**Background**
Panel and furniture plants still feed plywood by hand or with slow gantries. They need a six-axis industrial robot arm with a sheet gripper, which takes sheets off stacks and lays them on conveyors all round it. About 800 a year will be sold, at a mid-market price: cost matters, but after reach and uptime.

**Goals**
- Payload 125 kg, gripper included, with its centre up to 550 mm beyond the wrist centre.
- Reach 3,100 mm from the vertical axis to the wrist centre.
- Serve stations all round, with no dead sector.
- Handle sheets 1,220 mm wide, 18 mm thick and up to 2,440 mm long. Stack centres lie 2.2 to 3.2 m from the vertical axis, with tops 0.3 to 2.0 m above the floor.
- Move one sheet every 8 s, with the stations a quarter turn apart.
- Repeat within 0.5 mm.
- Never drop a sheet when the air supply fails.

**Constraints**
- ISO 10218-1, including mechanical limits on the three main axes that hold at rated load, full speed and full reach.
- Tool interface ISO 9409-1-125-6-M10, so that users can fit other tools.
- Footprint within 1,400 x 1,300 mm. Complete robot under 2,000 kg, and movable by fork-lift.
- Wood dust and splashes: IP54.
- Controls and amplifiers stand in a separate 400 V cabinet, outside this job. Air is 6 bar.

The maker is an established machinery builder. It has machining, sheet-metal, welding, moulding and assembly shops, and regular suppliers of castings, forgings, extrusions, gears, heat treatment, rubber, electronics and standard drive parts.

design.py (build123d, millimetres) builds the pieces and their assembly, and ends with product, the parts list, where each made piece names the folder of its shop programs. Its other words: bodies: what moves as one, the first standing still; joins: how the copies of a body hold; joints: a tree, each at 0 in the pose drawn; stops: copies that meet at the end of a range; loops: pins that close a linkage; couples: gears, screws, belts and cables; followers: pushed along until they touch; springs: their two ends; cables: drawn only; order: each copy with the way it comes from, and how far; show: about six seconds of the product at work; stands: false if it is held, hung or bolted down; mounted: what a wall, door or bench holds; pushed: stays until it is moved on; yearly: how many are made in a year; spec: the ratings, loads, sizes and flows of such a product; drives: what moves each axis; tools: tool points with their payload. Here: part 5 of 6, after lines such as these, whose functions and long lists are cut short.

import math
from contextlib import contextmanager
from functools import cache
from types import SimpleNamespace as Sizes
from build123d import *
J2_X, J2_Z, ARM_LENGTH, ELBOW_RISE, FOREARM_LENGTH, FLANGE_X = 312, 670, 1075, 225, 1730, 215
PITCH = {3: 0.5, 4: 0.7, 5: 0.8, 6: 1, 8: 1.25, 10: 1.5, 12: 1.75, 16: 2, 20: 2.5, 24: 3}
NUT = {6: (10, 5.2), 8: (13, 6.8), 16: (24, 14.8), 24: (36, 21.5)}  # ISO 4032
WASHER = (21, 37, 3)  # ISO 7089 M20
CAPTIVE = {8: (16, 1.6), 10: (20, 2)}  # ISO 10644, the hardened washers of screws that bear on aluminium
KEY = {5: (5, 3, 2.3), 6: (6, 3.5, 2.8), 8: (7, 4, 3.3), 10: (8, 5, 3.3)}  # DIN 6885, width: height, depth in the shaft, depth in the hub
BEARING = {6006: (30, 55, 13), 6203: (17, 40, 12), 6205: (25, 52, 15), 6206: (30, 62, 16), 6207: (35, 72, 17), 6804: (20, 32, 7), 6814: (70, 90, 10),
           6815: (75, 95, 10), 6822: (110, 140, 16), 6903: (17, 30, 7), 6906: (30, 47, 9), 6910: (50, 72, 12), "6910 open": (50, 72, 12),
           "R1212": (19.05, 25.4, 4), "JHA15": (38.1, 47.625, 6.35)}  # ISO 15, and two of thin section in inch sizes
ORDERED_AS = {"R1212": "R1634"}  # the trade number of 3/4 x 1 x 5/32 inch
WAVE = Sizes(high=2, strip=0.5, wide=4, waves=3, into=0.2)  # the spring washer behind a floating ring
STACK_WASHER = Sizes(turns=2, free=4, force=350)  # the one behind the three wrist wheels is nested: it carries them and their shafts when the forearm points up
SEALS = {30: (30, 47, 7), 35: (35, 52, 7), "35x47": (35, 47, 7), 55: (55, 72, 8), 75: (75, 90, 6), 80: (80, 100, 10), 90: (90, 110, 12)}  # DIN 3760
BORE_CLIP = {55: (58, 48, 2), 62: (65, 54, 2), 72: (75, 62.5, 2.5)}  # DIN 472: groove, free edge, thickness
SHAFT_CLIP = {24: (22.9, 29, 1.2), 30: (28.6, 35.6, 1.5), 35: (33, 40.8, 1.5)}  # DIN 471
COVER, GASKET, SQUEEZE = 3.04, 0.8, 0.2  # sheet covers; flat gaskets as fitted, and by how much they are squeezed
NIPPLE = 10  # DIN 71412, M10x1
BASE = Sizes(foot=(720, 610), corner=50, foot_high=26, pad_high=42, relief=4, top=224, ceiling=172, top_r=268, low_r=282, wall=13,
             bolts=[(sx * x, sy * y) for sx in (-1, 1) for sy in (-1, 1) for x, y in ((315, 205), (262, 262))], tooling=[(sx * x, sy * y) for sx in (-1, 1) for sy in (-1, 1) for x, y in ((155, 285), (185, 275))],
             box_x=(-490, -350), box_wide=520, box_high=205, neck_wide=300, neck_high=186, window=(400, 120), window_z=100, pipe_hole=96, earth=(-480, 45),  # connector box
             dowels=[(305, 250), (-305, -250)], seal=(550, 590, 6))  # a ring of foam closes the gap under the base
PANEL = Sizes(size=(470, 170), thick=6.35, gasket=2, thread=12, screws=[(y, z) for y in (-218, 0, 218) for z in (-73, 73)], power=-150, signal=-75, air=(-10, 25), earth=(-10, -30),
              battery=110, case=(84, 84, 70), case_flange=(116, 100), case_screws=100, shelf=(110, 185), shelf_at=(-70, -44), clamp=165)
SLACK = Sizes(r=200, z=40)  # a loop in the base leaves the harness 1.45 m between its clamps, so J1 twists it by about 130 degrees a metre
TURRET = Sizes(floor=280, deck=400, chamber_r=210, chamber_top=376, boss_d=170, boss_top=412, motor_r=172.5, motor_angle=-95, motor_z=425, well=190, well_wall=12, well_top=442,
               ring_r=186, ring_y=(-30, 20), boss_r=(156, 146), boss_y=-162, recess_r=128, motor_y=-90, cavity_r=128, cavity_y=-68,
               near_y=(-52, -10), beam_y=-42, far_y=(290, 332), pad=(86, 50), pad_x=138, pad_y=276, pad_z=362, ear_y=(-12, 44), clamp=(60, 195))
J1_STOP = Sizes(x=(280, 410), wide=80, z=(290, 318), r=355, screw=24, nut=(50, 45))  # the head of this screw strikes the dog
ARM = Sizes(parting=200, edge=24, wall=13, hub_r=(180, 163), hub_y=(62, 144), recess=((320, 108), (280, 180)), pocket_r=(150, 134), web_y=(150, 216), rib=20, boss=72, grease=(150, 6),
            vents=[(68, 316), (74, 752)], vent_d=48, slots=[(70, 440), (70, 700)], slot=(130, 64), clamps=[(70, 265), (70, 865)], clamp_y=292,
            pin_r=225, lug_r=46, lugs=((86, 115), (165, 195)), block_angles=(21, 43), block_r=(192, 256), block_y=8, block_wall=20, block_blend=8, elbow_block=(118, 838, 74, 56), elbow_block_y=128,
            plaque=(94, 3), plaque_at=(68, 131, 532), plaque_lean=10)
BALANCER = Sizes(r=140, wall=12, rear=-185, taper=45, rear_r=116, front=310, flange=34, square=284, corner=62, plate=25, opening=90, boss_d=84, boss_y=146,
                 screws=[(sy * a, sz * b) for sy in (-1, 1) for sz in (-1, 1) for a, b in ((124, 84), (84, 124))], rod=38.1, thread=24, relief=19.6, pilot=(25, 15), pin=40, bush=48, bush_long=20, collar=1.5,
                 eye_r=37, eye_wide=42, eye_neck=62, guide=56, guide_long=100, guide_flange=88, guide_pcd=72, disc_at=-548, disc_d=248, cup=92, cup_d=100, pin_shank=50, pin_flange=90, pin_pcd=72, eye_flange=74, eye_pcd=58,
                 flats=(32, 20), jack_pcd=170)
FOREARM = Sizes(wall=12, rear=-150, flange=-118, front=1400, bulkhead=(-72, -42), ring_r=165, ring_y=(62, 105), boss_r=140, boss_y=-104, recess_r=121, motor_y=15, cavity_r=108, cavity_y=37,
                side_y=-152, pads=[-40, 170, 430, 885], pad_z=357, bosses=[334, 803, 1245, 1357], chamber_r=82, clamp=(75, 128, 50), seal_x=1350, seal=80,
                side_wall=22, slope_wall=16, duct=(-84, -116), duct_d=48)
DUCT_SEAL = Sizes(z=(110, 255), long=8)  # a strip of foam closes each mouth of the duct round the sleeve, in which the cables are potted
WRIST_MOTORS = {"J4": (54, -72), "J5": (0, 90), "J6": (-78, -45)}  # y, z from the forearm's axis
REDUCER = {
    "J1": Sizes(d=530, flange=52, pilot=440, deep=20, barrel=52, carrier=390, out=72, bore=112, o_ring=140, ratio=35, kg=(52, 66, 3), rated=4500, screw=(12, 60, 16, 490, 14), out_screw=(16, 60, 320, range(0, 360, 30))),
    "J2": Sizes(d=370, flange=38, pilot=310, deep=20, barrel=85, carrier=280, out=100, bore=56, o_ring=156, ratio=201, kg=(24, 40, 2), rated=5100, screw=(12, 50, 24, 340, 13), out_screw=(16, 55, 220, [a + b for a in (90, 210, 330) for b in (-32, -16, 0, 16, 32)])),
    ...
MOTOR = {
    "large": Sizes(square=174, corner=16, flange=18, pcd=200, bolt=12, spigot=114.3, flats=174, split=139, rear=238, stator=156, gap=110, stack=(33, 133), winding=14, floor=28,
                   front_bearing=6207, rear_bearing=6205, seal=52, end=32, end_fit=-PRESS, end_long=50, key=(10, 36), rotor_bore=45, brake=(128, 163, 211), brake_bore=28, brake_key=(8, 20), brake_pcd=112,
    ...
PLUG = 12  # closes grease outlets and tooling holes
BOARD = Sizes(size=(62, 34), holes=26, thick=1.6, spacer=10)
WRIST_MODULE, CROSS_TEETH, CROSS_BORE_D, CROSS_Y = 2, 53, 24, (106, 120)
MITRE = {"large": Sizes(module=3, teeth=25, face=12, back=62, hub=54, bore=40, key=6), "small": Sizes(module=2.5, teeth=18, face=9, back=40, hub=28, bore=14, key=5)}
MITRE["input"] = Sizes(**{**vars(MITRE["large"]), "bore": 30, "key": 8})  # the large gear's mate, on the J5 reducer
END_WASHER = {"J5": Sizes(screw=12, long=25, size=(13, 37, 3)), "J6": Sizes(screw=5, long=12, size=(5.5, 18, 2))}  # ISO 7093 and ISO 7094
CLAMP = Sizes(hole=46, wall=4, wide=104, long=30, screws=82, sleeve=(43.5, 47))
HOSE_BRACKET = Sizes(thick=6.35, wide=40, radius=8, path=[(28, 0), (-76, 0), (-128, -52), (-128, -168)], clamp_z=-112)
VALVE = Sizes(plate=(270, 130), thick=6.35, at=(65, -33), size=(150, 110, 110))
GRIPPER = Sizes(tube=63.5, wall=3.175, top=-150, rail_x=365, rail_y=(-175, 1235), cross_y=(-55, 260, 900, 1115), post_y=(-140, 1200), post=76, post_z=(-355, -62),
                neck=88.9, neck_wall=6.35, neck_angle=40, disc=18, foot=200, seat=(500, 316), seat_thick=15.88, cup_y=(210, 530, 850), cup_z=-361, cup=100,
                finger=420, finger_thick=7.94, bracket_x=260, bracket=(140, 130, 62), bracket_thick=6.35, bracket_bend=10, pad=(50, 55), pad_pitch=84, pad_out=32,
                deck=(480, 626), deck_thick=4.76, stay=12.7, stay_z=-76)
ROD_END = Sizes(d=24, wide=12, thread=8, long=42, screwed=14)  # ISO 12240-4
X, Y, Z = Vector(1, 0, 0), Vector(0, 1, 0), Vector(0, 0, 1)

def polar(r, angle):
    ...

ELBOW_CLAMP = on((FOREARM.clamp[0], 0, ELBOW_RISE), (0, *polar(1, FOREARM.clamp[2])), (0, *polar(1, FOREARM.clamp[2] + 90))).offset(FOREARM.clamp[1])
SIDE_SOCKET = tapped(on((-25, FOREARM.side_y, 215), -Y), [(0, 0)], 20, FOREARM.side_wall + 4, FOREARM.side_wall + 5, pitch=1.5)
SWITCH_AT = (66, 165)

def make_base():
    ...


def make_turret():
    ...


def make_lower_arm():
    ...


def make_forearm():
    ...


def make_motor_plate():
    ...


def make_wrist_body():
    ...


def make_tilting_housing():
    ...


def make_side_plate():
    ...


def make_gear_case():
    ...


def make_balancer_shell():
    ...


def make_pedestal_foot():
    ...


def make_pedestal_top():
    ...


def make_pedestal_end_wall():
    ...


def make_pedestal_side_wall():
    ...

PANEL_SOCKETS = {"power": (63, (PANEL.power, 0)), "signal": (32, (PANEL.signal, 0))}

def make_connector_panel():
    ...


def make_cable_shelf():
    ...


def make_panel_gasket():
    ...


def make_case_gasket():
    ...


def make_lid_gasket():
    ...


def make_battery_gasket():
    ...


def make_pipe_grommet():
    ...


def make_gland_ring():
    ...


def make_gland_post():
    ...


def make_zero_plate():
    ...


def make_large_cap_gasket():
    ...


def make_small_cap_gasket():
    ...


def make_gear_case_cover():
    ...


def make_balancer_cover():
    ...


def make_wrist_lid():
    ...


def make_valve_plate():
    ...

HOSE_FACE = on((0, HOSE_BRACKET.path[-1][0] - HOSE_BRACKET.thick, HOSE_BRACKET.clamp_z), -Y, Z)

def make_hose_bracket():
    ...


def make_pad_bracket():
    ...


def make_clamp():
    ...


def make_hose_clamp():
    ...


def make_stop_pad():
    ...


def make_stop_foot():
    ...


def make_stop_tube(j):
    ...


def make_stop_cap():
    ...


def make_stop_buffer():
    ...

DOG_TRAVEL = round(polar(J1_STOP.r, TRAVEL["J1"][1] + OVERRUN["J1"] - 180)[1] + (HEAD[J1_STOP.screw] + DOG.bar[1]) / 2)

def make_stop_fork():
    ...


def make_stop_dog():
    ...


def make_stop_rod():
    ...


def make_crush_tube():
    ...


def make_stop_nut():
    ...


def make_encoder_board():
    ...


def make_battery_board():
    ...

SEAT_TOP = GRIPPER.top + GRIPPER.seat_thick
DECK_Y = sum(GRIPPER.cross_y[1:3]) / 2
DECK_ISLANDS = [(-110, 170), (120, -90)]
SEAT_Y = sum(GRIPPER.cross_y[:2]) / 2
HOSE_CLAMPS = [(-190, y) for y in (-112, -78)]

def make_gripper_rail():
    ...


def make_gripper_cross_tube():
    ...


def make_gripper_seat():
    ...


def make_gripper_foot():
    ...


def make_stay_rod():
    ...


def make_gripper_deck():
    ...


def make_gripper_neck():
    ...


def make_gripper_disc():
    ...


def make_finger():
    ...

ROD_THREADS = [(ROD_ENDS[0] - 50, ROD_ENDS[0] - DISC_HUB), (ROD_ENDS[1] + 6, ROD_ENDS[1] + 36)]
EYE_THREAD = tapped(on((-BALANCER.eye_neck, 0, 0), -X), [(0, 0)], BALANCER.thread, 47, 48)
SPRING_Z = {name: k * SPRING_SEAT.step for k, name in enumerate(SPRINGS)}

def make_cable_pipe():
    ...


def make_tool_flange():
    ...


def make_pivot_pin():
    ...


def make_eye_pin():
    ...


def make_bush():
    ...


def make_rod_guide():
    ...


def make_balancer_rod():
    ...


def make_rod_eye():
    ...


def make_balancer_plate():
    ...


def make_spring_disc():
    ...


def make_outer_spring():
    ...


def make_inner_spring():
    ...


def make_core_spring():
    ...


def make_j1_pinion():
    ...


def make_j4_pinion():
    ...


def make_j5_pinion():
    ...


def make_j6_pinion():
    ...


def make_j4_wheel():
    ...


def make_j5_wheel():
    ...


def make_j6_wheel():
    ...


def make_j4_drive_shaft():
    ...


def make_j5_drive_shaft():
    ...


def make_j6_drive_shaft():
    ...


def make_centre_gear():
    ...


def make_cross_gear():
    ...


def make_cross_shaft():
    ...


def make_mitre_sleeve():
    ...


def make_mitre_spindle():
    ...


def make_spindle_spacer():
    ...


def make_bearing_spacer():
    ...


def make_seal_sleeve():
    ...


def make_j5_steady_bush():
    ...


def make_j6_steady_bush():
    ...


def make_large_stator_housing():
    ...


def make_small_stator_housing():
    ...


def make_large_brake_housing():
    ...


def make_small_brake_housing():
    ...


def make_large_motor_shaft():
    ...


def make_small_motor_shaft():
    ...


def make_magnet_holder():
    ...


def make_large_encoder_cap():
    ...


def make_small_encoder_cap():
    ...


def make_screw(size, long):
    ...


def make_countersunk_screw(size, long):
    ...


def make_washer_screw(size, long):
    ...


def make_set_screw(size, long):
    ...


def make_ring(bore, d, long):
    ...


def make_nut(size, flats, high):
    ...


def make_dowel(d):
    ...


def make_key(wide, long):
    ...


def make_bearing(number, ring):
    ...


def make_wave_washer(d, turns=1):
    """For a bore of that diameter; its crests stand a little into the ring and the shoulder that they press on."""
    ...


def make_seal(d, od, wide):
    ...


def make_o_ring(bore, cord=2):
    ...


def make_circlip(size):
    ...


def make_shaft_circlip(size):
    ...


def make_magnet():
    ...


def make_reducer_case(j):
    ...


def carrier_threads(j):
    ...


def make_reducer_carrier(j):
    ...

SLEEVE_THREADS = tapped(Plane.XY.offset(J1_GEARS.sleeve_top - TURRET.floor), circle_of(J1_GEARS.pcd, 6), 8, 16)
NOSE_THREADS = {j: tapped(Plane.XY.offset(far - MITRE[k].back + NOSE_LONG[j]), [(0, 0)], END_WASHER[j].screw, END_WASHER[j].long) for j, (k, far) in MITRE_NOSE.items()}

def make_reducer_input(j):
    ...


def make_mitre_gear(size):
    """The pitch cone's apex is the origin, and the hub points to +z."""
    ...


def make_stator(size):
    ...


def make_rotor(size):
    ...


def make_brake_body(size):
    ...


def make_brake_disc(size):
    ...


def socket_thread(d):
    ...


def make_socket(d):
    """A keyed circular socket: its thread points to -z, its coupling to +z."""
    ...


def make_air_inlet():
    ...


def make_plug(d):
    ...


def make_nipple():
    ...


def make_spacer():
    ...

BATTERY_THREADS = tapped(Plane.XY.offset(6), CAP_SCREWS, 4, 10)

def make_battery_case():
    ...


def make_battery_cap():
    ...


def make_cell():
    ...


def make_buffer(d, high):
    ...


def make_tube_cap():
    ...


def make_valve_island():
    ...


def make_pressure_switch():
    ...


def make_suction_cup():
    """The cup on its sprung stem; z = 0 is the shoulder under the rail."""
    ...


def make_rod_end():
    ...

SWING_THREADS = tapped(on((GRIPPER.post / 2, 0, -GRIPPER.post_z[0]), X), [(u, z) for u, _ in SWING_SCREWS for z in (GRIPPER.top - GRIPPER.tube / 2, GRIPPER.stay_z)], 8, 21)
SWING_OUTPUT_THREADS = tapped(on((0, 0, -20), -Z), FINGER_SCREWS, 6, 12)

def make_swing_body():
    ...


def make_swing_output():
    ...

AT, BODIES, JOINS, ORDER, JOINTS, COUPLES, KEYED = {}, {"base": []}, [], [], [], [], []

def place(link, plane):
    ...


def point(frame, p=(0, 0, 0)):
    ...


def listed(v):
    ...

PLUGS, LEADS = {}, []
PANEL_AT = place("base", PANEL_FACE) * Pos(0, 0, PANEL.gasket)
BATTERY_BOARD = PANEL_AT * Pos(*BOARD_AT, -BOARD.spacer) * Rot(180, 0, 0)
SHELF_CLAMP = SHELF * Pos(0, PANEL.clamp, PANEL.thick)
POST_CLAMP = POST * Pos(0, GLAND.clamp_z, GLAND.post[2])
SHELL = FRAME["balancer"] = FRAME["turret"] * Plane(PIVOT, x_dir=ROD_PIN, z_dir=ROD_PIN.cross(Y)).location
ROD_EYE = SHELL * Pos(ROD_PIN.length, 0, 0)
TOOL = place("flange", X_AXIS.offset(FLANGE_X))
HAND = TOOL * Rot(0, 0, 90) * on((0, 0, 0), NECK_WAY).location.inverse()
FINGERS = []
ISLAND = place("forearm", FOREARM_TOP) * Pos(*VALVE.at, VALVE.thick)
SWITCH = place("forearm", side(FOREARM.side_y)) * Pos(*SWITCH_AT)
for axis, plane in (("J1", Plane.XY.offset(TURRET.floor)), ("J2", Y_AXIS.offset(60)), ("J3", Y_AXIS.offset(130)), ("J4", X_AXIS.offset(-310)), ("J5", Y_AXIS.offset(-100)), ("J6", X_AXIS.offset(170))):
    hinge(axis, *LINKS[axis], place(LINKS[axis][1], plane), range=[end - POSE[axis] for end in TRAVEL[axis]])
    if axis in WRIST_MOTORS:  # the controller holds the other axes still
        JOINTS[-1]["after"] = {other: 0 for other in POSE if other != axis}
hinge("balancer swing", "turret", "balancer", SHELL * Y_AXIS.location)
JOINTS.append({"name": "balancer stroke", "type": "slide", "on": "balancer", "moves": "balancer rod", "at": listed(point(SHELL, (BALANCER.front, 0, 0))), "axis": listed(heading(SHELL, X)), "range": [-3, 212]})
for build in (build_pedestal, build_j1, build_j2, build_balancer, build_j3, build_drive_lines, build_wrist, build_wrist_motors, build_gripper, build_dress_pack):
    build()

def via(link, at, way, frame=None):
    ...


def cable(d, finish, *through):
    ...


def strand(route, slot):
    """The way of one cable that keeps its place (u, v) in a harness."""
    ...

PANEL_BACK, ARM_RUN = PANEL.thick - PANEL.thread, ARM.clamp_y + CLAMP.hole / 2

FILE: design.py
IN_BASE = [*[via("base", (0, u, CLAMP.hole / 2), Y, SHELF_CLAMP) for u in (-18, 18)], via("base", (-140, 135, 62), (1, 0.7, -0.2)),
           *[via("base", (*polar(SLACK.r, angle), SLACK.z), polar(1, angle - 90)) for angle in (90, 45, 0)], via("base", (182, -130, SLACK.z), (-0.35, -1, 0)), via("base", (90, -200, SLACK.z), -X),
           via("base", (0, -108, SLACK.z + 14), (0, 1, 0.2)), via("base", (0, 0, 165), Z), *[via("turret", (0, u, CLAMP.hole / 2), Y, POST_CLAMP) for u in (-25, 15)]]
OFF_THE_AXIS = [((20, 4, 495), (2, 1, 2.2)), ((51, 39, 518), (1, 2, 0.2)), ((65, 91, 501), (0.1, 1, -0.9)), ((62, 125, 450), (-0.1, 1, -1.3))]  # under the balancer's swing
TO_ELBOW = [*[via("turret", at, way) for at, way in OFF_THE_AXIS], *[via("turret", (TURRET.clamp[0], TURRET.clamp[1] + u, TURRET.deck + CLAMP.hole / 2), Y) for u in (-15, 18)],
            via("turret", (120, 345, 470), (0.7, 0.6, 0.5)), via("turret", (J2_X - 10, 372, J2_Z - 20), (0.55, -0.05, 1)),
            *[via("lower arm", (ARM.clamps[0][0], y, z), way) for y, z, way in ((ARM_RUN, 247, Z), (ARM_RUN, 330, Z), (272, 440, (0, -1, 1.1)), (218, 570, Z), (268, 700, (0, 1, 1.1)), (ARM_RUN, 815, Z), (ARM_RUN, 883, Z))],
            via("lower arm", (20, 335, ARM_LENGTH), (0.15, 0, 1)), via("forearm", (205, 240, 240), (0.3, -0.8, 0.7)),
            *[via("forearm", (0, u, CLAMP.hole / 2), -Y, place("forearm", ELBOW_CLAMP)) for u in (40, -30)]]
# From the elbow's clamp it crosses the forearm in a sleeve and goes down the duct behind the side face, away from the lower arm
OVER_ELBOW = [via("forearm", (-62, 78, 364), (-1, -0.75, 0.6)), via("forearm", (-94, 0, 392), -Y), via("forearm", (-94, -97, 330), (0.05, -0.7, -0.8)), via("forearm", (*FOREARM.duct, 262), -Z)]
DUCT_END = via("forearm", (*FOREARM.duct, 108), -Z)
TO_MOTORS = [*IN_BASE, *TO_ELBOW, *OVER_ELBOW, DUCT_END, via("forearm", (-134, -136, 58), (-1, -0.2, 0))]
LAY = Sizes(large=8.2, small=13.9, air=17.7, signal=18.5)  # how far each kind lies from the middle of the harness
BRANCH = {  # how much of the harness each motor's two cables follow, their angles in it, and each one's way on from there
    "J1": (IN_BASE, (330, 330), lambda k: [via("turret", (-30 - 12 * k, -30, 516), (-0.8, -0.5, 0.8)), via("turret", (-144, -62, 566 + 42 * k), (-1, 0, 0.25)),
                                           via("turret", (-201, -117, 577 + 64 * k), (0, -1, 0.1))]),
    "J2": (IN_BASE, (210, 210), lambda k: [via("turret", (26 + 12 * k, -30, 526), (0.6, -0.7, 1)), via("turret", (96, -110 - 10 * k, 600 + 14 * k), (0.2, -1, 0.6)),
                                           via("turret", (116, -198 - 70 * k, 658), (0.25, -1, 0.3))]),
    "J3": (TO_MOTORS, (90, 302), lambda k: [via("forearm", (-200, -146 - 20 * k, 72), (-1, -0.3 * k, 0)), via("forearm", (-250, -144 - 55 * k, 22), -Z), via("forearm", (-204, -143 - 68 * k, -24), X)]),
    "J4": (TO_MOTORS, (30, 358), lambda k: [via("forearm", (-240 - 30 * k, -85, 6), (-0.7, 1, -0.5)), via("forearm", (-288 - 46 * k, 2, -8), (-0.3, 1, 0))]),
    "J5": (TO_MOTORS, (150, 182), lambda k: [via("forearm", (-225 - 20 * k, -175, 110), (-0.6, -0.2, 1)), via("forearm", (-285 - 45 * k, -168, 255), (-0.2, 0.2, 1))]),
    "J6": (TO_MOTORS, (270, 238), lambda k: [via("forearm", (-240 - 40 * k, -106, 22), (-1, 0.5, 0))])}
CABLES = [*LEADS, cable(CLAMP.hole, "#a9a4a0 plastic", TO_ELBOW[-1], *OVER_ELBOW, DUCT_END)]
for n, (j, (trunk, angles, onward)) in enumerate(BRANCH.items()):
    for k, (kind, d, lay) in enumerate((("power", 10, LAY.small) if j in WRIST_MOTORS else ("power", 14, LAY.large), ("signal", 6.5, LAY.signal))):
        size, at = PANEL_SOCKETS[kind]
        CABLES.append(cable(d, "black rubber", via("base", (*polar(0.28 * size, 60 * n), PANEL_BACK), -Z, PANEL_AT * Pos(*at)), *strand(trunk, polar(lay, angles[k])), *onward(k),
                            via(PLUGS[j].link, (0, 0, 0), -Z, getattr(PLUGS[j], kind))))
CABLES.append(cable(8, "#2a55b8 plastic", via("base", (*PANEL.air, PANEL_BACK), -Z, PANEL_AT), *strand(IN_BASE + TO_ELBOW, polar(LAY.air, 62)),
                    via("forearm", (-120, 50, 28), (0, -1, 0.1), ISLAND), via("forearm", (-VALVE.size[0] / 2, -10, 28), X, ISLAND)))  # air
BUS = place("forearm", SIDE_SOCKET.plane)  # the field bus comes out at the side face, and a lead takes it on to the valve island
CABLES.append(cable(6.5, "black rubber", via("base", (*PANEL_SOCKETS["signal"][1], PANEL_BACK), -Z, PANEL_AT), *strand(IN_BASE + TO_ELBOW + OVER_ELBOW, polar(LAY.signal, 118)),
                    via("forearm", (-26, 0, -34), X, BUS), via("forearm", (0, 0, -socket_thread(SIDE_SOCKET.tap)), Z, BUS)))
CABLES.append(cable(6.5, "black rubber", via("forearm", (0, 0, 42), Z, BUS), via("forearm", (90, -226, 226), (1, 0.1, 0.3)), via("forearm", (226, -150, 345), (0.3, 0.7, 1)),
                    via("forearm", (VALVE.size[0] / 2, -46, 42), -X, ISLAND)))
for finish, v in (("red plastic", 2), ("black plastic", -2)):  # cells to the battery board, and on to the signal socket
    CABLES.append(cable(1.6, finish, via("base", (PANEL.battery - 30, v, PANEL.thick + GASKET + 10 - PANEL.case[2]), -Z, PANEL_AT), via("base", (20, 48 + v, -72), -X, PANEL_AT), via("base", (16, -v, BOARD.thick), -Z, BATTERY_BOARD)))
    CABLES.append(cable(1.6, finish, via("base", (-16, -v, BOARD.thick), Z, BATTERY_BOARD), via("base", (-102, 20 + v, -36), (1, -1, 0), PANEL_AT), via("base", (PANEL.signal - 14, v, PANEL_BACK), Z, PANEL_AT)))

CABLES.append(cable(4, "#5aa02c plastic", via("base", (PANEL.power, 0, PANEL_BACK), -Z, PANEL_AT), via("base", (-80, -30, -50), X, PANEL_AT), via("base", (*PANEL.earth, PANEL_BACK), Z, PANEL_AT)))  # earth
CABLES.append(cable(4, "#5aa02c plastic", via("base", (PANEL.earth[0] - 5, PANEL.earth[1], PANEL.thick + 3), -X, PANEL_AT), via("base", (-38, 20, 22), Y, PANEL_AT),
                    via("base", (-BASE.earth[1], 86, 24), Y, PANEL_AT), via("base", (BASE.earth[0] - 5, BASE.earth[1], BASE.box_high + 3), X)))  # and on to the base

# The tool hose: along the forearm in two clamps, then in a free loop to two more on the gripper
HOSE_Y, HOSE_Z = HOSE_FACE.origin.Y - CLAMP.hole / 2, FOREARM.pad_z + HOSE_BRACKET.clamp_z
HOSE_MOUTH = (HOSE_CLAMPS[1][0], SEAT_Y + HOSE_CLAMPS[1][1] + 50, SEAT_TOP + CLAMP.hole / 2)
TOOL_HOSE = [via("forearm", (320, HOSE_Y - 8, HOSE_Z + 20), (1, 0.1, -0.4)), *[via("forearm", (x + u, HOSE_Y, HOSE_Z), X) for x, u in zip(FOREARM.pads[2:], (-15, 15))],
             via("forearm", (1092, -165, 20), (0.2, 0, -1)), via("forearm", (1196, -185, -300), (0.33, -0.05, -1)), via("forearm", (1480, -200, -440), (1, 0, 0.31)),
             via("flange", (HOSE_MOUTH[0] - 20, -270, HOSE_MOUTH[2] - 150), (0.35, 0.45, 0.85), HAND), via("flange", (HOSE_MOUTH[0], HOSE_MOUTH[1] - 144, HOSE_MOUTH[2]), Y, HAND), via("flange", HOSE_MOUTH, Y, HAND)]
CABLES.append(cable(46, "black rubber", *TOOL_HOSE))
DECK = [HAND * Pos(x, DECK_Y + y, GRIPPER.top + GRIPPER.deck_thick) for x, y in DECK_ISLANDS]
VIOLET = "#6a2c8c plastic"
for n, (d, finish) in enumerate(((8, VIOLET), (6.5, "black rubber"), (8, "black rubber"), (6.5, VIOLET))):  # air and field bus for each island on the gripper
    CABLES.append(cable(d, finish, via("forearm", (VALVE.size[0] / 2, 22 * n - 36, 28), X, ISLAND), via("forearm", (250 + 18 * n, -120, 398 + 6 * n), (0, -1, -0.2)), via("forearm", (236 + 6 * n, -178, 330), (0.1, -0.1, -1)),
                        *strand(TOOL_HOSE, polar(9, 90 * n)), via("flange", (-150 + 14 * n, 260, GRIPPER.top + 60), (0.3, 1, 0), HAND), via("flange", (40 * (n % 2) - 40, -VALVE.size[1] / 2, 24), Y, DECK[n // 2])))
for d, u in ((6, -30), (4, 20)):  # the pressure switch's tube and cable
    CABLES.append(cable(d, "black rubber", via("forearm", (u, -VALVE.size[1] / 2, 24), -Y, ISLAND), via("forearm", (SWITCH_AT[0] + 2 * u + 40, -186, 300), -Z), via("forearm", (u / 3, 20, 34), -Y, SWITCH)))
for way, island in zip((-1, 1), DECK):  # each island serves the cups and swing actuators of its side
    g, edge = GRIPPER, way * VALVE.size[0] / 2
    for v, y in zip((-12, 0, 12), g.cup_y):
        CABLES.append(cable(6, VIOLET, via("flange", (edge, v, 30), X * way, island), via("flange", (way * (g.rail_x - 50), y - 3 * v, g.top + 90), (way, v / 12, 0), HAND), via("flange", (way * g.rail_x, y, g.top + 26), -Z, HAND)))
    for end, y in zip((-1, 1), g.post_y):
        for k in (0, 1):
            CABLES.append(cable(6, ("#c9cbcf plastic", VIOLET)[k], via("flange", (edge, end * (24 + 24 * k), 30), X * way, island),
                                via("flange", (way * (g.rail_x - 50 - 16 * k), y - end * 330, g.top + 36), (0.3 * way, end, 0), HAND),
                                via("flange", (way * (g.rail_x + (g.tube + g.post) / 2), y - end * g.post / 2, g.post_z[1] - 20 - 30 * k), Y * end, HAND)))


def copies(piece, shape):
    return [frame * shape for frame in AT[piece]]


if __name__ == "__main__":
    assembly = Compound(children=[
        *copies("Pedestal foot", make_pedestal_foot()),  # Pedestal foot
        *copies("Pedestal side wall", make_pedestal_side_wall()),  # Pedestal side wall
        *copies("Pedestal end wall", make_pedestal_end_wall()),  # Pedestal end wall
        *copies("Pedestal top", make_pedestal_top()),  # Pedestal top
        *copies("Dowel 12", make_dowel(12)),  # Dowel 12
        *copies("Base seal", make_ring(*BASE.seal)),  # Base seal
        *copies("Turret", make_turret()),  # Turret
        *copies("Screw plug", make_set_screw(PLUG, PLUG)),  # Screw plug
        *copies("Lip seal 90", make_seal(*SEALS[90])),  # Lip seal 90
        *copies("J1 reducer case", make_reducer_case("J1")),  # J1 reducer case
        *copies("J1 reducer carrier", make_reducer_carrier("J1")),  # J1 reducer carrier
        *copies("J1 reducer input", make_reducer_input("J1")),  # J1 reducer input
        *copies("O ring 437", make_o_ring(437)),  # O ring 437
        *copies("O ring 140", make_o_ring(140)),  # O ring 140
        *copies("Centre gear", make_centre_gear()),  # Centre gear
        *copies("Screw M8x40", make_screw(8, 40)),  # Screw M8x40
        *copies("Bearing 6822 inner", make_bearing(6822, "inner")),  # Bearing 6822 inner
        *copies("Bearing 6822 outer", make_bearing(6822, "outer")),  # Bearing 6822 outer
        *copies("Screw M12x60", make_screw(12, 60)),  # Screw M12x60
        *copies("Base", make_base()),  # Base
        *copies("O ring 16", make_o_ring(16)),  # O ring 16
        *copies("Screw M16x60", make_screw(16, 60)),  # Screw M16x60
        *copies("Cable pipe", make_cable_pipe()),  # Cable pipe
        *copies("O ring 93", make_o_ring(93)),  # O ring 93
        *copies("Screw M6x20", make_screw(6, 20)),  # Screw M6x20
        *copies("Washer M20", make_ring(*WASHER)),  # Washer M20
        *copies("Screw M20x65", make_screw(20, 65)),  # Screw M20x65
        *copies("Panel gasket", make_panel_gasket()),  # Panel gasket
        *copies("Connector panel", make_connector_panel()),  # Connector panel
        *copies("Cable shelf", make_cable_shelf()),  # Cable shelf
        *copies("Socket M63", make_socket(63)),  # Socket M63
        *copies("Lock nut M63", make_nut(63, 69, 5)),  # Lock nut M63
        *copies("Socket M32", make_socket(32)),  # Socket M32
        *copies("Lock nut M32", make_nut(32, 38, 5)),  # Lock nut M32
        *copies("Air inlet", make_air_inlet()),  # Air inlet
        *copies("Lock nut M16", make_nut(16, 22, 5)),  # Lock nut M16
        *copies("Screw M6x12", make_screw(6, 12)),  # Screw M6x12
        *copies("Nut M6", make_nut(6, *NUT[6])),  # Nut M6
        *copies("Foam sleeve", make_ring(*CLAMP.sleeve, CLAMP.long)),  # Foam sleeve
        *copies("Clamp", make_clamp()),  # Clamp
        *copies("Screw M6x10", make_screw(6, 10)),  # Screw M6x10
        *copies("Board spacer", make_spacer()),  # Board spacer
        *copies("Battery board", make_battery_board()),  # Battery board
        *copies("Screw M3x8", make_screw(3, 8)),  # Screw M3x8
        *copies("Battery gasket", make_battery_gasket()),  # Battery gasket
        *copies("Battery case", make_battery_case()),  # Battery case
        *copies("Screw M5x16", make_screw(5, 16)),  # Screw M5x16
        *copies("Screw M6x16", make_screw(6, 16)),  # Screw M6x16
        *copies("Cell", make_cell()),  # Cell
        *copies("Battery cap", make_battery_cap()),  # Battery cap
        *copies("Screw M4x12", make_screw(4, 12)),  # Screw M4x12
        *copies("Large stator housing", make_large_stator_housing()),  # Large stator housing
        *copies("Lip seal 35", make_seal(*SEALS[35])),  # Lip seal 35
        *copies("Large stator", make_stator("large")),  # Large stator
        *copies("Set screw M6x10", make_set_screw(6, 10)),  # Set screw M6x10
        *copies("Large motor shaft", make_large_motor_shaft()),  # Large motor shaft
        *copies("Large rotor", make_rotor("large")),  # Large rotor
        *copies("Circlip 72", make_circlip(72)),  # Circlip 72
        *copies("Shaft circlip 35", make_shaft_circlip(35)),  # Shaft circlip 35
        *copies("Bearing 6207 inner", make_bearing(6207, "inner")),  # Bearing 6207 inner
        *copies("Bearing 6207 outer", make_bearing(6207, "outer")),  # Bearing 6207 outer
        *copies("Key 8x20", make_key(8, 20)),  # Key 8x20
        *copies("Magnet holder", make_magnet_holder()),  # Magnet holder
        *copies("Encoder magnet", make_magnet()),  # Encoder magnet
        *copies("Large brake housing", make_large_brake_housing()),  # Large brake housing
        *copies("Wave washer 52", make_wave_washer(52)),  # Wave washer 52
        *copies("Bearing 6205 inner", make_bearing(6205, "inner")),  # Bearing 6205 inner
        *copies("Bearing 6205 outer", make_bearing(6205, "outer")),  # Bearing 6205 outer
        *copies("Large brake", make_brake_body("large")),  # Large brake
        *copies("Large brake disc", make_brake_disc("large")),  # Large brake disc
        *copies("Screw M5x30", make_screw(5, 30)),  # Screw M5x30
        *copies("Screw M6x30", make_screw(6, 30)),  # Screw M6x30
        *copies("Encoder board", make_encoder_board()),  # Encoder board
        *copies("Socket M25", make_socket(25)),  # Socket M25
        *copies("Socket M12", make_socket(12)),  # Socket M12
        *copies("Large cap gasket", make_large_cap_gasket()),  # Large cap gasket
        *copies("Large encoder cap", make_large_encoder_cap()),  # Large encoder cap
        *copies("Screw M4x10", make_screw(4, 10)),  # Screw M4x10
        *copies("O ring 111", make_o_ring(111)),  # O ring 111
        *copies("Key 10x36", make_key(10, 36)),  # Key 10x36
        *copies("J1 pinion", make_j1_pinion()),  # J1 pinion
        *copies("Screw M8x45", make_screw(8, 45)),  # Screw M8x45
        *copies("Screw M12x35", make_screw(12, 35)),  # Screw M12x35
        *copies("Plug M25", make_plug(25)),  # Plug M25
        *copies("Plug M12", make_plug(12)),  # Plug M12
        *copies("Stop fork", make_stop_fork()),  # Stop fork
        *copies("Stop dog", make_stop_dog()),  # Stop dog
        *copies("Crush tube", make_crush_tube()),  # Crush tube
        *copies("Stop rod", make_stop_rod()),  # Stop rod
        *copies("Set screw M6x8", make_set_screw(6, 8)),  # Set screw M6x8
        *copies("Screw M16x55", make_screw(16, 55)),  # Screw M16x55
        *copies("Screw M24x60", make_screw(24, 60)),  # Screw M24x60
        *copies("Stop nut", make_stop_nut()),  # Stop nut
        *copies("Grease nipple", make_nipple()),  # Grease nipple
        *copies("Zero plate", make_zero_plate()),  # Zero plate
        *copies("Pipe grommet", make_pipe_grommet()),  # Pipe grommet
        *copies("Gland ring", make_gland_ring()),  # Gland ring
        *copies("Gland post", make_gland_post()),  # Gland post
        *copies("Stop foot", make_stop_foot()),  # Stop foot
        *copies("J2 stop tube", make_stop_tube("J2")),  # J2 stop tube
        *copies("J3 stop tube", make_stop_tube("J3")),  # J3 stop tube
        *copies("Stop cap", make_stop_cap()),  # Stop cap
        *copies("Stop pad", make_stop_pad()),  # Stop pad
        *copies("Countersunk screw M6x20", make_countersunk_screw(6, 20)),  # Countersunk screw M6x20
        *copies("Countersunk screw M6x16", make_countersunk_screw(6, 16)),  # Countersunk screw M6x16
        *copies("Stop buffer", make_stop_buffer()),  # Stop buffer
        *copies("J2 reducer case", make_reducer_case("J2")),  # J2 reducer case
        *copies("J2 reducer carrier", make_reducer_carrier("J2")),  # J2 reducer carrier
        *copies("J2 reducer input", make_reducer_input("J2")),  # J2 reducer input
        *copies("O ring 307", make_o_ring(307)),  # O ring 307
        *copies("O ring 156", make_o_ring(156)),  # O ring 156
        *copies("Screw M12x50", make_screw(12, 50)),  # Screw M12x50
        *copies("Lower arm", make_lower_arm()),  # Lower arm
        *copies("Screw M6x14", make_screw(6, 14)),  # Screw M6x14
        *copies("Balancer shell", make_balancer_shell()),  # Balancer shell
        *copies("Bush", make_bush()),  # Bush
        *copies("Balancer rod", make_balancer_rod()),  # Balancer rod
        *copies("Spring disc", make_spring_disc()),  # Spring disc
        *copies("Nut M24", make_nut(24, *NUT[24])),  # Nut M24
        *copies("Inner spring", make_inner_spring()),  # Inner spring
        *copies("Outer spring", make_outer_spring()),  # Outer spring
        *copies("Core spring", make_core_spring()),  # Core spring
        *copies("Balancer plate", make_balancer_plate()),  # Balancer plate
        *copies("Screw M12x45", make_screw(12, 45)),  # Screw M12x45
        *copies("Rod guide", make_rod_guide()),  # Rod guide
        *copies("Rod eye", make_rod_eye()),  # Rod eye
        *copies("Balancer cover", make_balancer_cover()),  # Balancer cover
        *copies("Pivot pin", make_pivot_pin()),  # Pivot pin
        *copies("Eye pin", make_eye_pin()),  # Eye pin
        *copies("Forearm", make_forearm()),  # Forearm
        *copies("J3 reducer case", make_reducer_case("J3")),  # J3 reducer case
        *copies("J3 reducer carrier", make_reducer_carrier("J3")),  # J3 reducer carrier
        *copies("J3 reducer input", make_reducer_input("J3")),  # J3 reducer input
        *copies("O ring 267", make_o_ring(267)),  # O ring 267
        *copies("Screw M16x50", make_screw(16, 50)),  # Screw M16x50
        *copies("Bearing 6815 inner", make_bearing(6815, "inner")),  # Bearing 6815 inner
        *copies("Bearing 6815 outer", make_bearing(6815, "outer")),  # Bearing 6815 outer
        *copies("J4 wheel", make_j4_wheel()),  # J4 wheel
        *copies("Bearing 6910 inner", make_bearing(6910, "inner")),  # Bearing 6910 inner
        *copies("Bearing 6910 outer", make_bearing(6910, "outer")),  # Bearing 6910 outer
        *copies("J5 wheel", make_j5_wheel()),  # J5 wheel
        *copies("Bearing 6906 inner", make_bearing(6906, "inner")),  # Bearing 6906 inner
        *copies("Bearing 6906 outer", make_bearing(6906, "outer")),  # Bearing 6906 outer
        *copies("J6 wheel", make_j6_wheel()),  # J6 wheel
        *copies("Lip seal 55", make_seal(*SEALS[55])),  # Lip seal 55
        *copies("Lip seal 35x47", make_seal(*SEALS["35x47"])),  # Lip seal 35x47
        *copies("J4 drive shaft", make_j4_drive_shaft()),  # J4 drive shaft
        *copies("J5 drive shaft", make_j5_drive_shaft()),  # J5 drive shaft
        *copies("J6 drive shaft", make_j6_drive_shaft()),  # J6 drive shaft
        *copies("Bearing R1212 inner", make_bearing("R1212", "inner")),  # Bearing R1212 inner
        *copies("Bearing R1212 outer", make_bearing("R1212", "outer")),  # Bearing R1212 outer
        *copies("J6 steady bush", make_j6_steady_bush()),  # J6 steady bush
        *copies("Bearing JHA15 inner", make_bearing("JHA15", "inner")),  # Bearing JHA15 inner
        *copies("Bearing JHA15 outer", make_bearing("JHA15", "outer")),  # Bearing JHA15 outer
        *copies("J5 steady bush", make_j5_steady_bush()),  # J5 steady bush
        *copies("Lip seal 80", make_seal(*SEALS[80])),  # Lip seal 80
        *copies("J4 reducer case", make_reducer_case("J4")),  # J4 reducer case
        *copies("J4 reducer carrier", make_reducer_carrier("J4")),  # J4 reducer carrier
        *copies("J4 reducer input", make_reducer_input("J4")),  # J4 reducer input
        *copies("O ring 179", make_o_ring(179)),  # O ring 179
        *copies("Dowel 8", make_dowel(8)),  # Dowel 8
        *copies("Screw M8x60", make_screw(8, 60)),  # Screw M8x60
        *copies("Wrist body", make_wrist_body()),  # Wrist body
        *copies("Seal sleeve", make_seal_sleeve()),  # Seal sleeve
        *copies("Mitre sleeve", make_mitre_sleeve()),  # Mitre sleeve
        *copies("Mitre spindle", make_mitre_spindle()),  # Mitre spindle
        *copies("Bearing 6804 inner", make_bearing(6804, "inner")),  # Bearing 6804 inner
        *copies("Bearing 6804 outer", make_bearing(6804, "outer")),  # Bearing 6804 outer
        *copies("Bearing 6903 inner", make_bearing(6903, "inner")),  # Bearing 6903 inner
        *copies("Bearing 6903 outer", make_bearing(6903, "outer")),  # Bearing 6903 outer
        *copies("Spindle spacer", make_spindle_spacer()),  # Spindle spacer
        *copies("Bearing 6910 open inner", make_bearing("6910 open", "inner")),  # Bearing 6910 open inner
        *copies("Bearing 6910 open outer", make_bearing("6910 open", "outer")),  # Bearing 6910 open outer
        *copies("Key 6x14", make_key(6, 14)),  # Key 6x14
        *copies("Key 5x18", make_key(5, 18)),  # Key 5x18
        *copies("Bearing spacer", make_bearing_spacer()),  # Bearing spacer
        *copies("Large mitre gear", make_mitre_gear("large")),  # Large mitre gear
        *copies("Small mitre gear", make_mitre_gear("small")),  # Small mitre gear
        *copies("Cross shaft", make_cross_shaft()),  # Cross shaft
        *copies("Bearing 6006 inner", make_bearing(6006, "inner")),  # Bearing 6006 inner
        *copies("Bearing 6006 outer", make_bearing(6006, "outer")),  # Bearing 6006 outer
        *copies("Circlip", make_circlip(55)),  # Circlip
        *copies("J5 reducer case", make_reducer_case("J5")),  # J5 reducer case
        *copies("J5 reducer carrier", make_reducer_carrier("J5")),  # J5 reducer carrier
        *copies("J5 reducer input", make_reducer_input("J5")),  # J5 reducer input
        *copies("Key 8x25", make_key(8, 25)),  # Key 8x25
        *copies("Input mitre gear", make_mitre_gear("input")),  # Input mitre gear
        *copies("J5 end washer", make_ring(*END_WASHER["J5"].size)),  # J5 end washer
        *copies("Screw M12x25", make_screw(12, 25)),  # Screw M12x25
        *copies("O ring 60", make_o_ring(60)),  # O ring 60
        *copies("Screw M8x35", make_screw(8, 35)),  # Screw M8x35
        *copies("Tilting housing", make_tilting_housing()),  # Tilting housing
        *copies("J6 reducer case", make_reducer_case("J6")),  # J6 reducer case
        *copies("J6 reducer carrier", make_reducer_carrier("J6")),  # J6 reducer carrier
        *copies("J6 reducer input", make_reducer_input("J6")),  # J6 reducer input
        *copies("J6 end washer", make_ring(*END_WASHER["J6"].size)),  # J6 end washer
        *copies("O ring 121", make_o_ring(121)),  # O ring 121
        *copies("Dowel 6", make_dowel(6)),  # Dowel 6
        *copies("Side plate", make_side_plate()),  # Side plate
        *copies("Washer screw M10x30", make_washer_screw(10, 30)),  # Washer screw M10x30
        *copies("Washer screw M10x40", make_washer_screw(10, 40)),  # Washer screw M10x40
        *copies("Bearing 6814 inner", make_bearing(6814, "inner")),  # Bearing 6814 inner
        *copies("Bearing 6814 outer", make_bearing(6814, "outer")),  # Bearing 6814 outer
        *copies("Gear case", make_gear_case()),  # Gear case
        *copies("Lip seal 75", make_seal(*SEALS[75])),  # Lip seal 75
        *copies("Cross gear", make_cross_gear()),  # Cross gear
        *copies("Gear circlip", make_shaft_circlip(CROSS_BORE_D)),  # Gear circlip
        *copies("Case gasket", make_case_gasket()),  # Case gasket
        *copies("Gear case cover", make_gear_case_cover()),  # Gear case cover
        *copies("Lid gasket", make_lid_gasket()),  # Lid gasket
        *copies("Wrist lid", make_wrist_lid()),  # Wrist lid
        *copies("Screw M5x12", make_screw(5, 12)),  # Screw M5x12
        *copies("Washer screw M8x35", make_washer_screw(8, 35)),  # Washer screw M8x35
        *copies("Tool flange", make_tool_flange()),  # Tool flange
        *copies("Screw M6x25", make_screw(6, 25)),  # Screw M6x25
        *copies("Motor plate", make_motor_plate()),  # Motor plate
        *copies("Wave washer 47", make_wave_washer(47, STACK_WASHER.turns)),  # Wave washer 47
        *copies("Small stator housing", make_small_stator_housing()),  # Small stator housing
        *copies("Lip seal 30", make_seal(*SEALS[30])),  # Lip seal 30
        *copies("Small stator", make_stator("small")),  # Small stator
        *copies("Small motor shaft", make_small_motor_shaft()),  # Small motor shaft
        *copies("Small rotor", make_rotor("small")),  # Small rotor
        *copies("Circlip 62", make_circlip(62)),  # Circlip 62
        *copies("Shaft circlip 30", make_shaft_circlip(30)),  # Shaft circlip 30
        *copies("Bearing 6206 inner", make_bearing(6206, "inner")),  # Bearing 6206 inner
        *copies("Bearing 6206 outer", make_bearing(6206, "outer")),  # Bearing 6206 outer
        *copies("Key 6x20", make_key(6, 20)),  # Key 6x20
        *copies("Small brake housing", make_small_brake_housing()),  # Small brake housing
        *copies("Wave washer 40", make_wave_washer(40)),  # Wave washer 40
        *copies("Bearing 6203 inner", make_bearing(6203, "inner")),  # Bearing 6203 inner
        *copies("Bearing 6203 outer", make_bearing(6203, "outer")),  # Bearing 6203 outer
        *copies("Small brake", make_brake_body("small")),  # Small brake
        *copies("Small brake disc", make_brake_disc("small")),  # Small brake disc
        *copies("Socket M16", make_socket(16)),  # Socket M16
        *copies("Small cap gasket", make_small_cap_gasket()),  # Small cap gasket
        *copies("Small encoder cap", make_small_encoder_cap()),  # Small encoder cap
        *copies("O ring 107", make_o_ring(107)),  # O ring 107
        *copies("Key 8x28", make_key(8, 28)),  # Key 8x28
        *copies("J6 pinion", make_j6_pinion()),  # J6 pinion
        *copies("Screw M8x20", make_screw(8, 20)),  # Screw M8x20
        *copies("Screw M8x30", make_screw(8, 30)),  # Screw M8x30
        *copies("Plug M16", make_plug(16)),  # Plug M16
        *copies("J5 pinion", make_j5_pinion()),  # J5 pinion
        *copies("J4 pinion", make_j4_pinion()),  # J4 pinion
        *copies("Screw M8x70", make_screw(8, 70)),  # Screw M8x70
        *copies("Dowel 10", make_dowel(10)),  # Dowel 10
        *copies("Gripper rail", make_gripper_rail()),  # Gripper rail
        *copies("Gripper cross tube", make_gripper_cross_tube()),  # Gripper cross tube
        *copies("Pad bracket", make_pad_bracket()),  # Pad bracket
        *copies("Gripper seat", make_gripper_seat()),  # Gripper seat
        *copies("Gripper deck", make_gripper_deck()),  # Gripper deck
        *copies("Gripper foot", make_gripper_foot()),  # Gripper foot
        *copies("Gripper neck", make_gripper_neck()),  # Gripper neck
        *copies("Gripper disc", make_gripper_disc()),  # Gripper disc
        *copies("Screw M10x35", make_screw(10, 35)),  # Screw M10x35
        *copies("Sheet pad", make_buffer(*GRIPPER.pad)),  # Sheet pad
        *copies("Nut M8", make_nut(8, *NUT[8])),  # Nut M8
        *copies("Valve island", make_valve_island()),  # Valve island
        *copies("Tube cap", make_tube_cap()),  # Tube cap
        *copies("Suction cup", make_suction_cup()),  # Suction cup
        *copies("Nut M16", make_nut(16, *NUT[16])),  # Nut M16
        *copies("Swing actuator", make_swing_body()),  # Swing actuator
        *copies("Swing actuator output", make_swing_output()),  # Swing actuator output
        *copies("Finger", make_finger()),  # Finger
        *copies("Stay rod", make_stay_rod()),  # Stay rod
        *copies("Rod end", make_rod_end()),  # Rod end
        *copies("Valve plate", make_valve_plate()),  # Valve plate
        *copies("Pressure switch", make_pressure_switch()),  # Pressure switch
        *copies("Hose bracket", make_hose_bracket()),  # Hose bracket
        *copies("Hose clamp", make_hose_clamp()),  # Hose clamp
        *copies("Duct seal", make_ring(CLAMP.hole - 2 * SQUEEZE, FOREARM.duct_d, DUCT_SEAL.long)),  # Duct seal
        *copies("Socket M20", make_socket(20)),  # Socket M20
        *copies("Plug M20", make_plug(20)),  # Plug M20
    ])


# ================================================================ The product
YELLOW, BLACK, GREY, RED = "#e3d01c paint", "#17151a paint", "#56575b paint", "#b8122a plastic"
IRON, LIGHT, MILD, GEAR_STEEL = "ductile iron", "aluminium A356", "mild steel S235", "case-hardening steel 16MnCr5"
MADE = [
    (MILD, BLACK, "Pedestal foot, Pedestal top, Pedestal end wall, Pedestal side wall, Hose bracket"),
    ("aluminium 6061-T6", BLACK, "Gripper rail, Gripper cross tube, Gripper seat, Gripper deck"),
    ("structural steel S355", BLACK, "Gripper foot, Gripper neck, Gripper disc"),
    ("aluminium 5052-H32", BLACK, "Pad bracket"),
    (IRON, GREY, "Base, Stop fork"),
    (IRON, YELLOW, "Turret, Lower arm, Balancer shell, Balancer plate, Rod eye"),
    (IRON, "blackened steel", "Spring disc"),
    (LIGHT, YELLOW, "Forearm, Motor plate, Wrist body, Tilting housing, Side plate, Gear case"),
    (LIGHT, BLACK, "Large stator housing, Large brake housing, Small stator housing, Small brake housing"),
    (MILD, GREY, "Connector panel, Cable shelf, Wrist lid"),
    (MILD, YELLOW, "Gear case cover, Balancer cover"),
    (MILD, "zinc steel", "Valve plate, Zero plate, Gland ring, Gland post, Stay rod"),
    (MILD, "blackened steel", "Crush tube, Stop pad, Stop foot, J2 stop tube, J3 stop tube, Stop cap"),
    ("structural steel S355", "blackened steel", "Cable pipe, Finger, Bearing spacer, Spindle spacer"),
    (GEAR_STEEL, "steel", "Centre gear, J1 pinion, J4 pinion, J5 pinion, J6 pinion, J4 wheel, J5 wheel, J6 wheel, Cross gear, Seal sleeve"),
    ("alloy steel 42CrMo4", "steel", "Cross shaft, Mitre sleeve, Mitre spindle"),
    ("alloy steel 42CrMo4", "blackened steel", "Pivot pin, Eye pin, Stop rod, J4 drive shaft, J5 drive shaft, J6 drive shaft"),
    ("steel C45", "steel", "Large motor shaft, Small motor shaft"),
    ("steel C45", "blackened steel", "Tool flange, Stop dog, Stop nut"),
    ("hardened shaft steel", "chrome", "Balancer rod"),
    ("phosphor bronze", "bronze", "Bush, Rod guide"),
    ("brass C360", "brass", "Magnet holder"),
    ("spring steel", "blackened steel", "Outer spring, Inner spring, Core spring"),
    ("PA6-GF30", "black plastic", "Clamp, Hose clamp"),
    ("PBT-GF30", RED, "Large encoder cap, Small encoder cap"),
    ("rubber NBR", "black rubber", "Panel gasket, Case gasket, Lid gasket, Large cap gasket, Small cap gasket, Battery gasket, Pipe grommet, Stop buffer, J5 steady bush, J6 steady bush"),
    ("FR4", "green plastic", "Encoder board, Battery board"),
]
PIECES = {name: {"folder": name.lower().replace(" ", "_"), "material": material, "finish": finish} for material, finish, names in MADE for name in names.split(", ")}


def threads(*patterns):
    return [{"male": False, "d": h.tap, "pitch": h.pitch, "from": listed(h.plane.from_local_coords((*p, 0))), "to": listed(h.plane.from_local_coords((*p, -h.thread)))} for h in patterns for p in h.points]


def thread(d, pitch, start, end, male=True):
    return {"male": male, "d": d, "pitch": pitch, "from": [0, 0, start], "to": [0, 0, end]}


def buy(piece, name, material="steel", finish="steel", **more):
    PIECES[piece] = {"bought": name, "material": material, "finish": finish, **more}

PIECES["Balancer rod"]["threads"] = [thread(BALANCER.thread, 3, *ends) for ends in ROD_THREADS]
PIECES["Rod eye"]["threads"] = threads(EYE_THREAD)
# Screws are class 12.9. Screws, nuts and the rod's ends go in with thread locker; plugs and the screws of the J3 case and the J2 to J6 motors, whose holes
# open into grease, with thread sealant. The motor plate, the gear case and the motor housings are closed on flange sealant, and the splines
# go together with MoS2 paste
for piece in AT:
    kind, size = piece.rpartition(" ")[::2]
    if kind in ("Screw", "Countersunk screw"):
        PIECES[piece] = {"bought": f"{'ISO4762' if kind == 'Screw' else 'ISO10642'} {size}", "finish": "blackened steel"}
    elif kind in ("Set screw", "Nut", "Washer"):
        PIECES[piece] = {"bought": {"Set screw": "ISO4026 ", "Nut": "ISO4032 ", "Washer": "ISO7089 "}[kind] + size}
    elif kind == "Dowel":
        PIECES[piece] = {"bought": f"ISO2338 {size}x{2 * int(size)}"}
    elif kind == "Key":
        wide, long = map(int, size.split("x"))
        buy(piece, f"feather key {wide} x {KEY[wide][0]} x {long} with round ends, DIN 6885")
    elif kind == "Washer screw":
        d, long = map(int, size[1:].split("x"))
        buy(piece, f"socket head screw M{d} x {long} with captive hardened washer, ISO 10644", finish="blackened steel", threads=[thread(d, PITCH[d], 0, CAPTIVE[d][1] - long)])
    elif kind == "Wave washer":
        buy(piece, f"wave spring washer for a bore of {size}, 3.5 high when free, 150 N at 2", "spring steel", "blackened steel", flexible=True)
    elif kind in ("Circlip", "Shaft circlip"):
        name, table = ("bore circlip DIN 472", BORE_CLIP) if kind == "Circlip" else ("shaft circlip DIN 471", SHAFT_CLIP)
        buy(piece, f"{name} {size} x {table[int(size)][2]}", "spring steel", "blackened steel", flexible=True)
    elif kind == "O ring":
        buy(piece, f"O-ring {size} x 2, NBR 70", "rubber NBR", "black rubber")
    elif kind == "Socket":
        d, pitch = int(size[1:]), 1 if size == "M12" else 1.5
        rating = {12: "8 poles, 30 V 2 A", 16: "8 poles, 630 V 15 A, 30 A peak, earth pin bonded to the shell", 20: "12 poles, 30 V 2 A",
                  25: "8 poles, 630 V 36 A, 70 A peak, earth pin bonded to the shell", 32: "48 poles, 30 V 2 A", 63: "48 poles, 630 V 36 A, 70 A peak"}[d]
        buy(piece, f"keyed circular socket {size}, {rating}, IP67", "brass", "nickel", grams=d * d // 10, threads=[thread(d, pitch, 0, -socket_thread(d))])
        if f"Plug {size}" in AT:  # the panel's two sockets take the controller's bayonet plugs
            PIECES[piece]["threads"].append(thread(d, pitch, 4.5, 16))
            buy(f"Plug {size}", f"keyed circular plug {size}, {rating}, IP67", "brass", "nickel", grams=d * d // 5, threads=[thread(d, pitch, 4.5, 16, False)])
    elif kind == "Lock nut":
        buy(piece, f"panel lock nut {size} x 1.5", "brass", "nickel", threads=[thread(int(size[1:]), 1.5, 0, 5, False)])
for number, (d, od, wide) in BEARING.items():
    for ring in ("inner", "outer"):
        buy(f"Bearing {number} {ring}", f"deep groove ball bearing {ORDERED_AS.get(number, number)}, {d} x {od} x {wide}" + ", sealed" * ("open" not in str(number)), "bearing steel 100Cr6")
for size, (d, od, wide) in SEALS.items():
    buy(f"Lip seal {size}", f"rotary shaft seal {d} x {od} x {wide}, type A, FKM", "rubber FKM", "black rubber")
for axis, r in REDUCER.items():
    name = f"two-stage cycloidal reducer {r.d} mm, ratio {r.ratio}, {r.rated} N m, with angular-contact main bearings and output seal"
    for part, kg in zip(("case", "carrier", "input"), r.kg):
        buy(f"{axis} reducer {part}", name, "bearing steel 100Cr6", "blackened steel", grams=1000 * kg)
    PIECES[f"{axis} reducer carrier"]["threads"] = threads(carrier_threads(axis))
PIECES["J1 reducer input"]["threads"] = threads(SLEEVE_THREADS)
for size, m in MOTOR.items():
    kind, brake = size.capitalize(), f"spring-applied holding brake {m.brake_nm} N m, 24 V 1 A, {m.brake[0]} x {m.brake[2] - m.brake[1]}"
    buy(f"{kind} stator", f"frameless servo motor {m.stator} mm, {m.name}, with winding thermistor", "electrical steel M270-35A", "copper", grams=1000 * m.kg[0])
    buy(f"{kind} rotor", f"frameless servo motor {m.stator} mm, {m.name}, with winding thermistor", grams=1000 * m.kg[1])
    buy(f"{kind} brake", brake, finish="zinc steel", grams=880 * m.kg[2])
    buy(f"{kind} brake disc", brake, finish="blackened steel", grams=120 * m.kg[2])
for size, g in MITRE.items():
    buy(f"{size.capitalize()} mitre gear", f"mitre gear, module {g.module}, {g.teeth} teeth, hardened and lapped, keyed bore {g.bore}", GEAR_STEEL)
for axis, w in END_WASHER.items():
    buy(f"{axis} end washer", f"large washer M{w.screw}, {w.size[1]} x {w.size[2]}", finish="zinc steel")
    PIECES[f"{axis} reducer input"]["threads"] = threads(NOSE_THREADS[axis])
PIECES["Screw plug"] = {"bought": f"ISO4026 M{PLUG}x{PLUG}"}
buy("Screw M24x60", "socket head screw M24 x 60, ISO 4762, class 12.9", finish="blackened steel", threads=[thread(J1_STOP.screw, 3, 0, -60)])
buy("Wave washer 47", f"nested wave spring washer of {STACK_WASHER.turns} turns for a bore of 47, {STACK_WASHER.free} high when free, {STACK_WASHER.force} N at {WAVE.high}",
    "spring steel", "blackened steel", flexible=True)
buy("Encoder magnet", "NdFeB disc magnet 8 x 3, magnetised across its diameter, 150 C", finish="nickel")
buy("Foam sleeve", "self-adhesive foam sleeve 43.5 x 47 x 30", "foam", "black rubber")
buy("Base seal", "self-adhesive closed-cell foam strip 20 x 6, laid in a ring", "foam", "black rubber")
buy("Duct seal", "self-adhesive closed-cell foam strip 8 x 2, laid in a ring", "foam", "black rubber")
buy("Tube cap", "ribbed end cap for square tube 63.5", "LDPE", "black plastic")
buy("Circlip", "bore circlip DIN 472 55 x 2", "spring steel", "blackened steel", flexible=True)
buy("Gear circlip", "shaft circlip DIN 471 24 x 1.2", "spring steel", "blackened steel", flexible=True)
buy("Grease nipple", "grease nipple M10x1, DIN 71412 A", finish="zinc steel", threads=[thread(NIPPLE, 1, 0, -5.5)])
buy("Air inlet", "bulkhead air fitting M16 for 8 mm tube", "brass", "nickel", threads=[thread(16, 1.5, 0, -PANEL.thread)])
buy("Board spacer", "hexagon standoff M3 x 10, male and female", "brass", "nickel", threads=[thread(3, 0.5, 0, -5), thread(3, 0.5, 10, 2, False)])
buy("Battery case", "panel battery holder for four D cells, 6 V", "ABS", "black plastic", grams=110, threads=threads(BATTERY_THREADS))
buy("Battery cap", "lid with contact straps and sealing lip for the panel battery holder, IP65", "ABS", "black plastic", grams=35)
buy("Cell", "alkaline D cell LR20, 1.5 V", grams=140)
buy("Sheet pad", "rubber buffer 50 x 55, stud M8", "rubber NR", "#d0202a plastic", threads=[thread(8, 1.25, 0, -16)])
buy("Valve island", "valve island, five solenoid valves with vacuum ejector, 24 V 5 W", "aluminium", "#b9bcc0 paint", grams=1500)
buy("Pressure switch", "air pressure switch 0 to 10 bar, 24 V", "aluminium", "#8d8f96 paint", grams=180)
buy("Suction cup", "vacuum bellows suction cup 100 mm with 20 of lift, on a sprung stem M16, 265 N", finish="#6c6a66 paint", grams=420, threads=[thread(16, 2, GRIPPER.tube - 10, GRIPPER.tube + 26)])
buy("Rod end", "rod end M8, male, ISO 12240-4", finish="zinc steel", threads=[thread(ROD_END.thread, PITCH[ROD_END.thread], ROD_END.long - 25, ROD_END.long)])
SWING = "pneumatic rotary actuator, 90 degrees, 10 N m at 6 bar"
buy("Swing actuator", SWING, "aluminium", "#8b857e paint", grams=2400, threads=threads(SWING_THREADS))
buy("Swing actuator output", SWING, finish="blackened steel", grams=600, threads=threads(SWING_OUTPUT_THREADS))

# A safe speed limit in the amplifiers holds J1 to J3 a tenth or more under what their motors could reach, for the sake of the folding stops
SPEED = {"J1": 117, "J2": 103, "J3": 112, "J4": 180, "J5": 180, "J6": 260}
# Lift a sheet on the cups, swing the fingers under it, turn to the conveyor, open them, lay it down, draw back and return
CYCLE = [((0, 0, -22, -4, 14, 17), 0, 0.9), ((0, 0, -22, -4, 14, 17), 90, 0.5), ((-95, 3, -19, -16, -15, 42), 90, 1.5), ((-95, 3, -19, -16, -15, 42), 0, 0.5),
         ((-95, 21, -16, -10, -41, 39), 0, 0.9), ((-50, -20, -25, 40, -10, -45), 0, 1.1), ((0, 0, 0, 0, 0, 0), 0, 1.1)]
product = {
    "name": "Six-axis handling robot, 125 kg at 3,100 mm",
    "yearly": 800,
    "pieces": PIECES,
    "bodies": BODIES,
    "joins": JOINS,
    "joints": JOINTS,
    "couples": COUPLES,
    "followers": [{"joint": "stop dog", "between": ["Stop dog-1", "Screw M24x60-1"], "pushed": True}],
    "stops": [{"joint": "stop dog", "at": way * DOG_TRAVEL, "between": ["Stop dog-1", f"Crush tube-{k}"]} for k, way in ((1, -1), (2, 1))],
    "loops": [{"between": ["balancer rod", "lower arm"], "at": listed(ROD_EYE.position), "axis": [0, 1, 0]}, *KEYED],
    "springs": [{"copy": f"{name.capitalize()} spring-1", "from": ["balancer rod", listed(point(ROD_EYE, (BALANCER.disc_at + z, 0, 0)))], "to": ["balancer", listed(point(SHELL, (BALANCER.front + z, 0, 0)))]}
                for name, z in SPRING_Z.items()],
    # Each rating is the reducer's, and no more than the motor's standstill torque gives through the gearing at 85% (and 98% for each pair of gears).
    # The balancer carries 1,800 N m of the load on J2 at 30 degrees of lean, 2,600 at 40, 4,050 at 60 and 5,000 at full lean.
    # The J6 motor turns with J4 as well as with J5
    "drives": [*({"joint": j, "by": PLUGS[j].drive, "rated": r.rated, "peak": 2.5 * r.rated, "speed": SPEED[j], "brake": True, **{"J5": {"with": "J4"}, "J6": {"with": "J5"}}.get(j, {})} for j, r in REDUCER.items()),
               *({"joint": name, "by": unit, "rated": 10, "peak": 10, "speed": 180} for name, unit in FINGERS)],
    "tools": [{"on": "Tool flange-1", "at": listed(TOOL.position), "payload_kg": 125}],
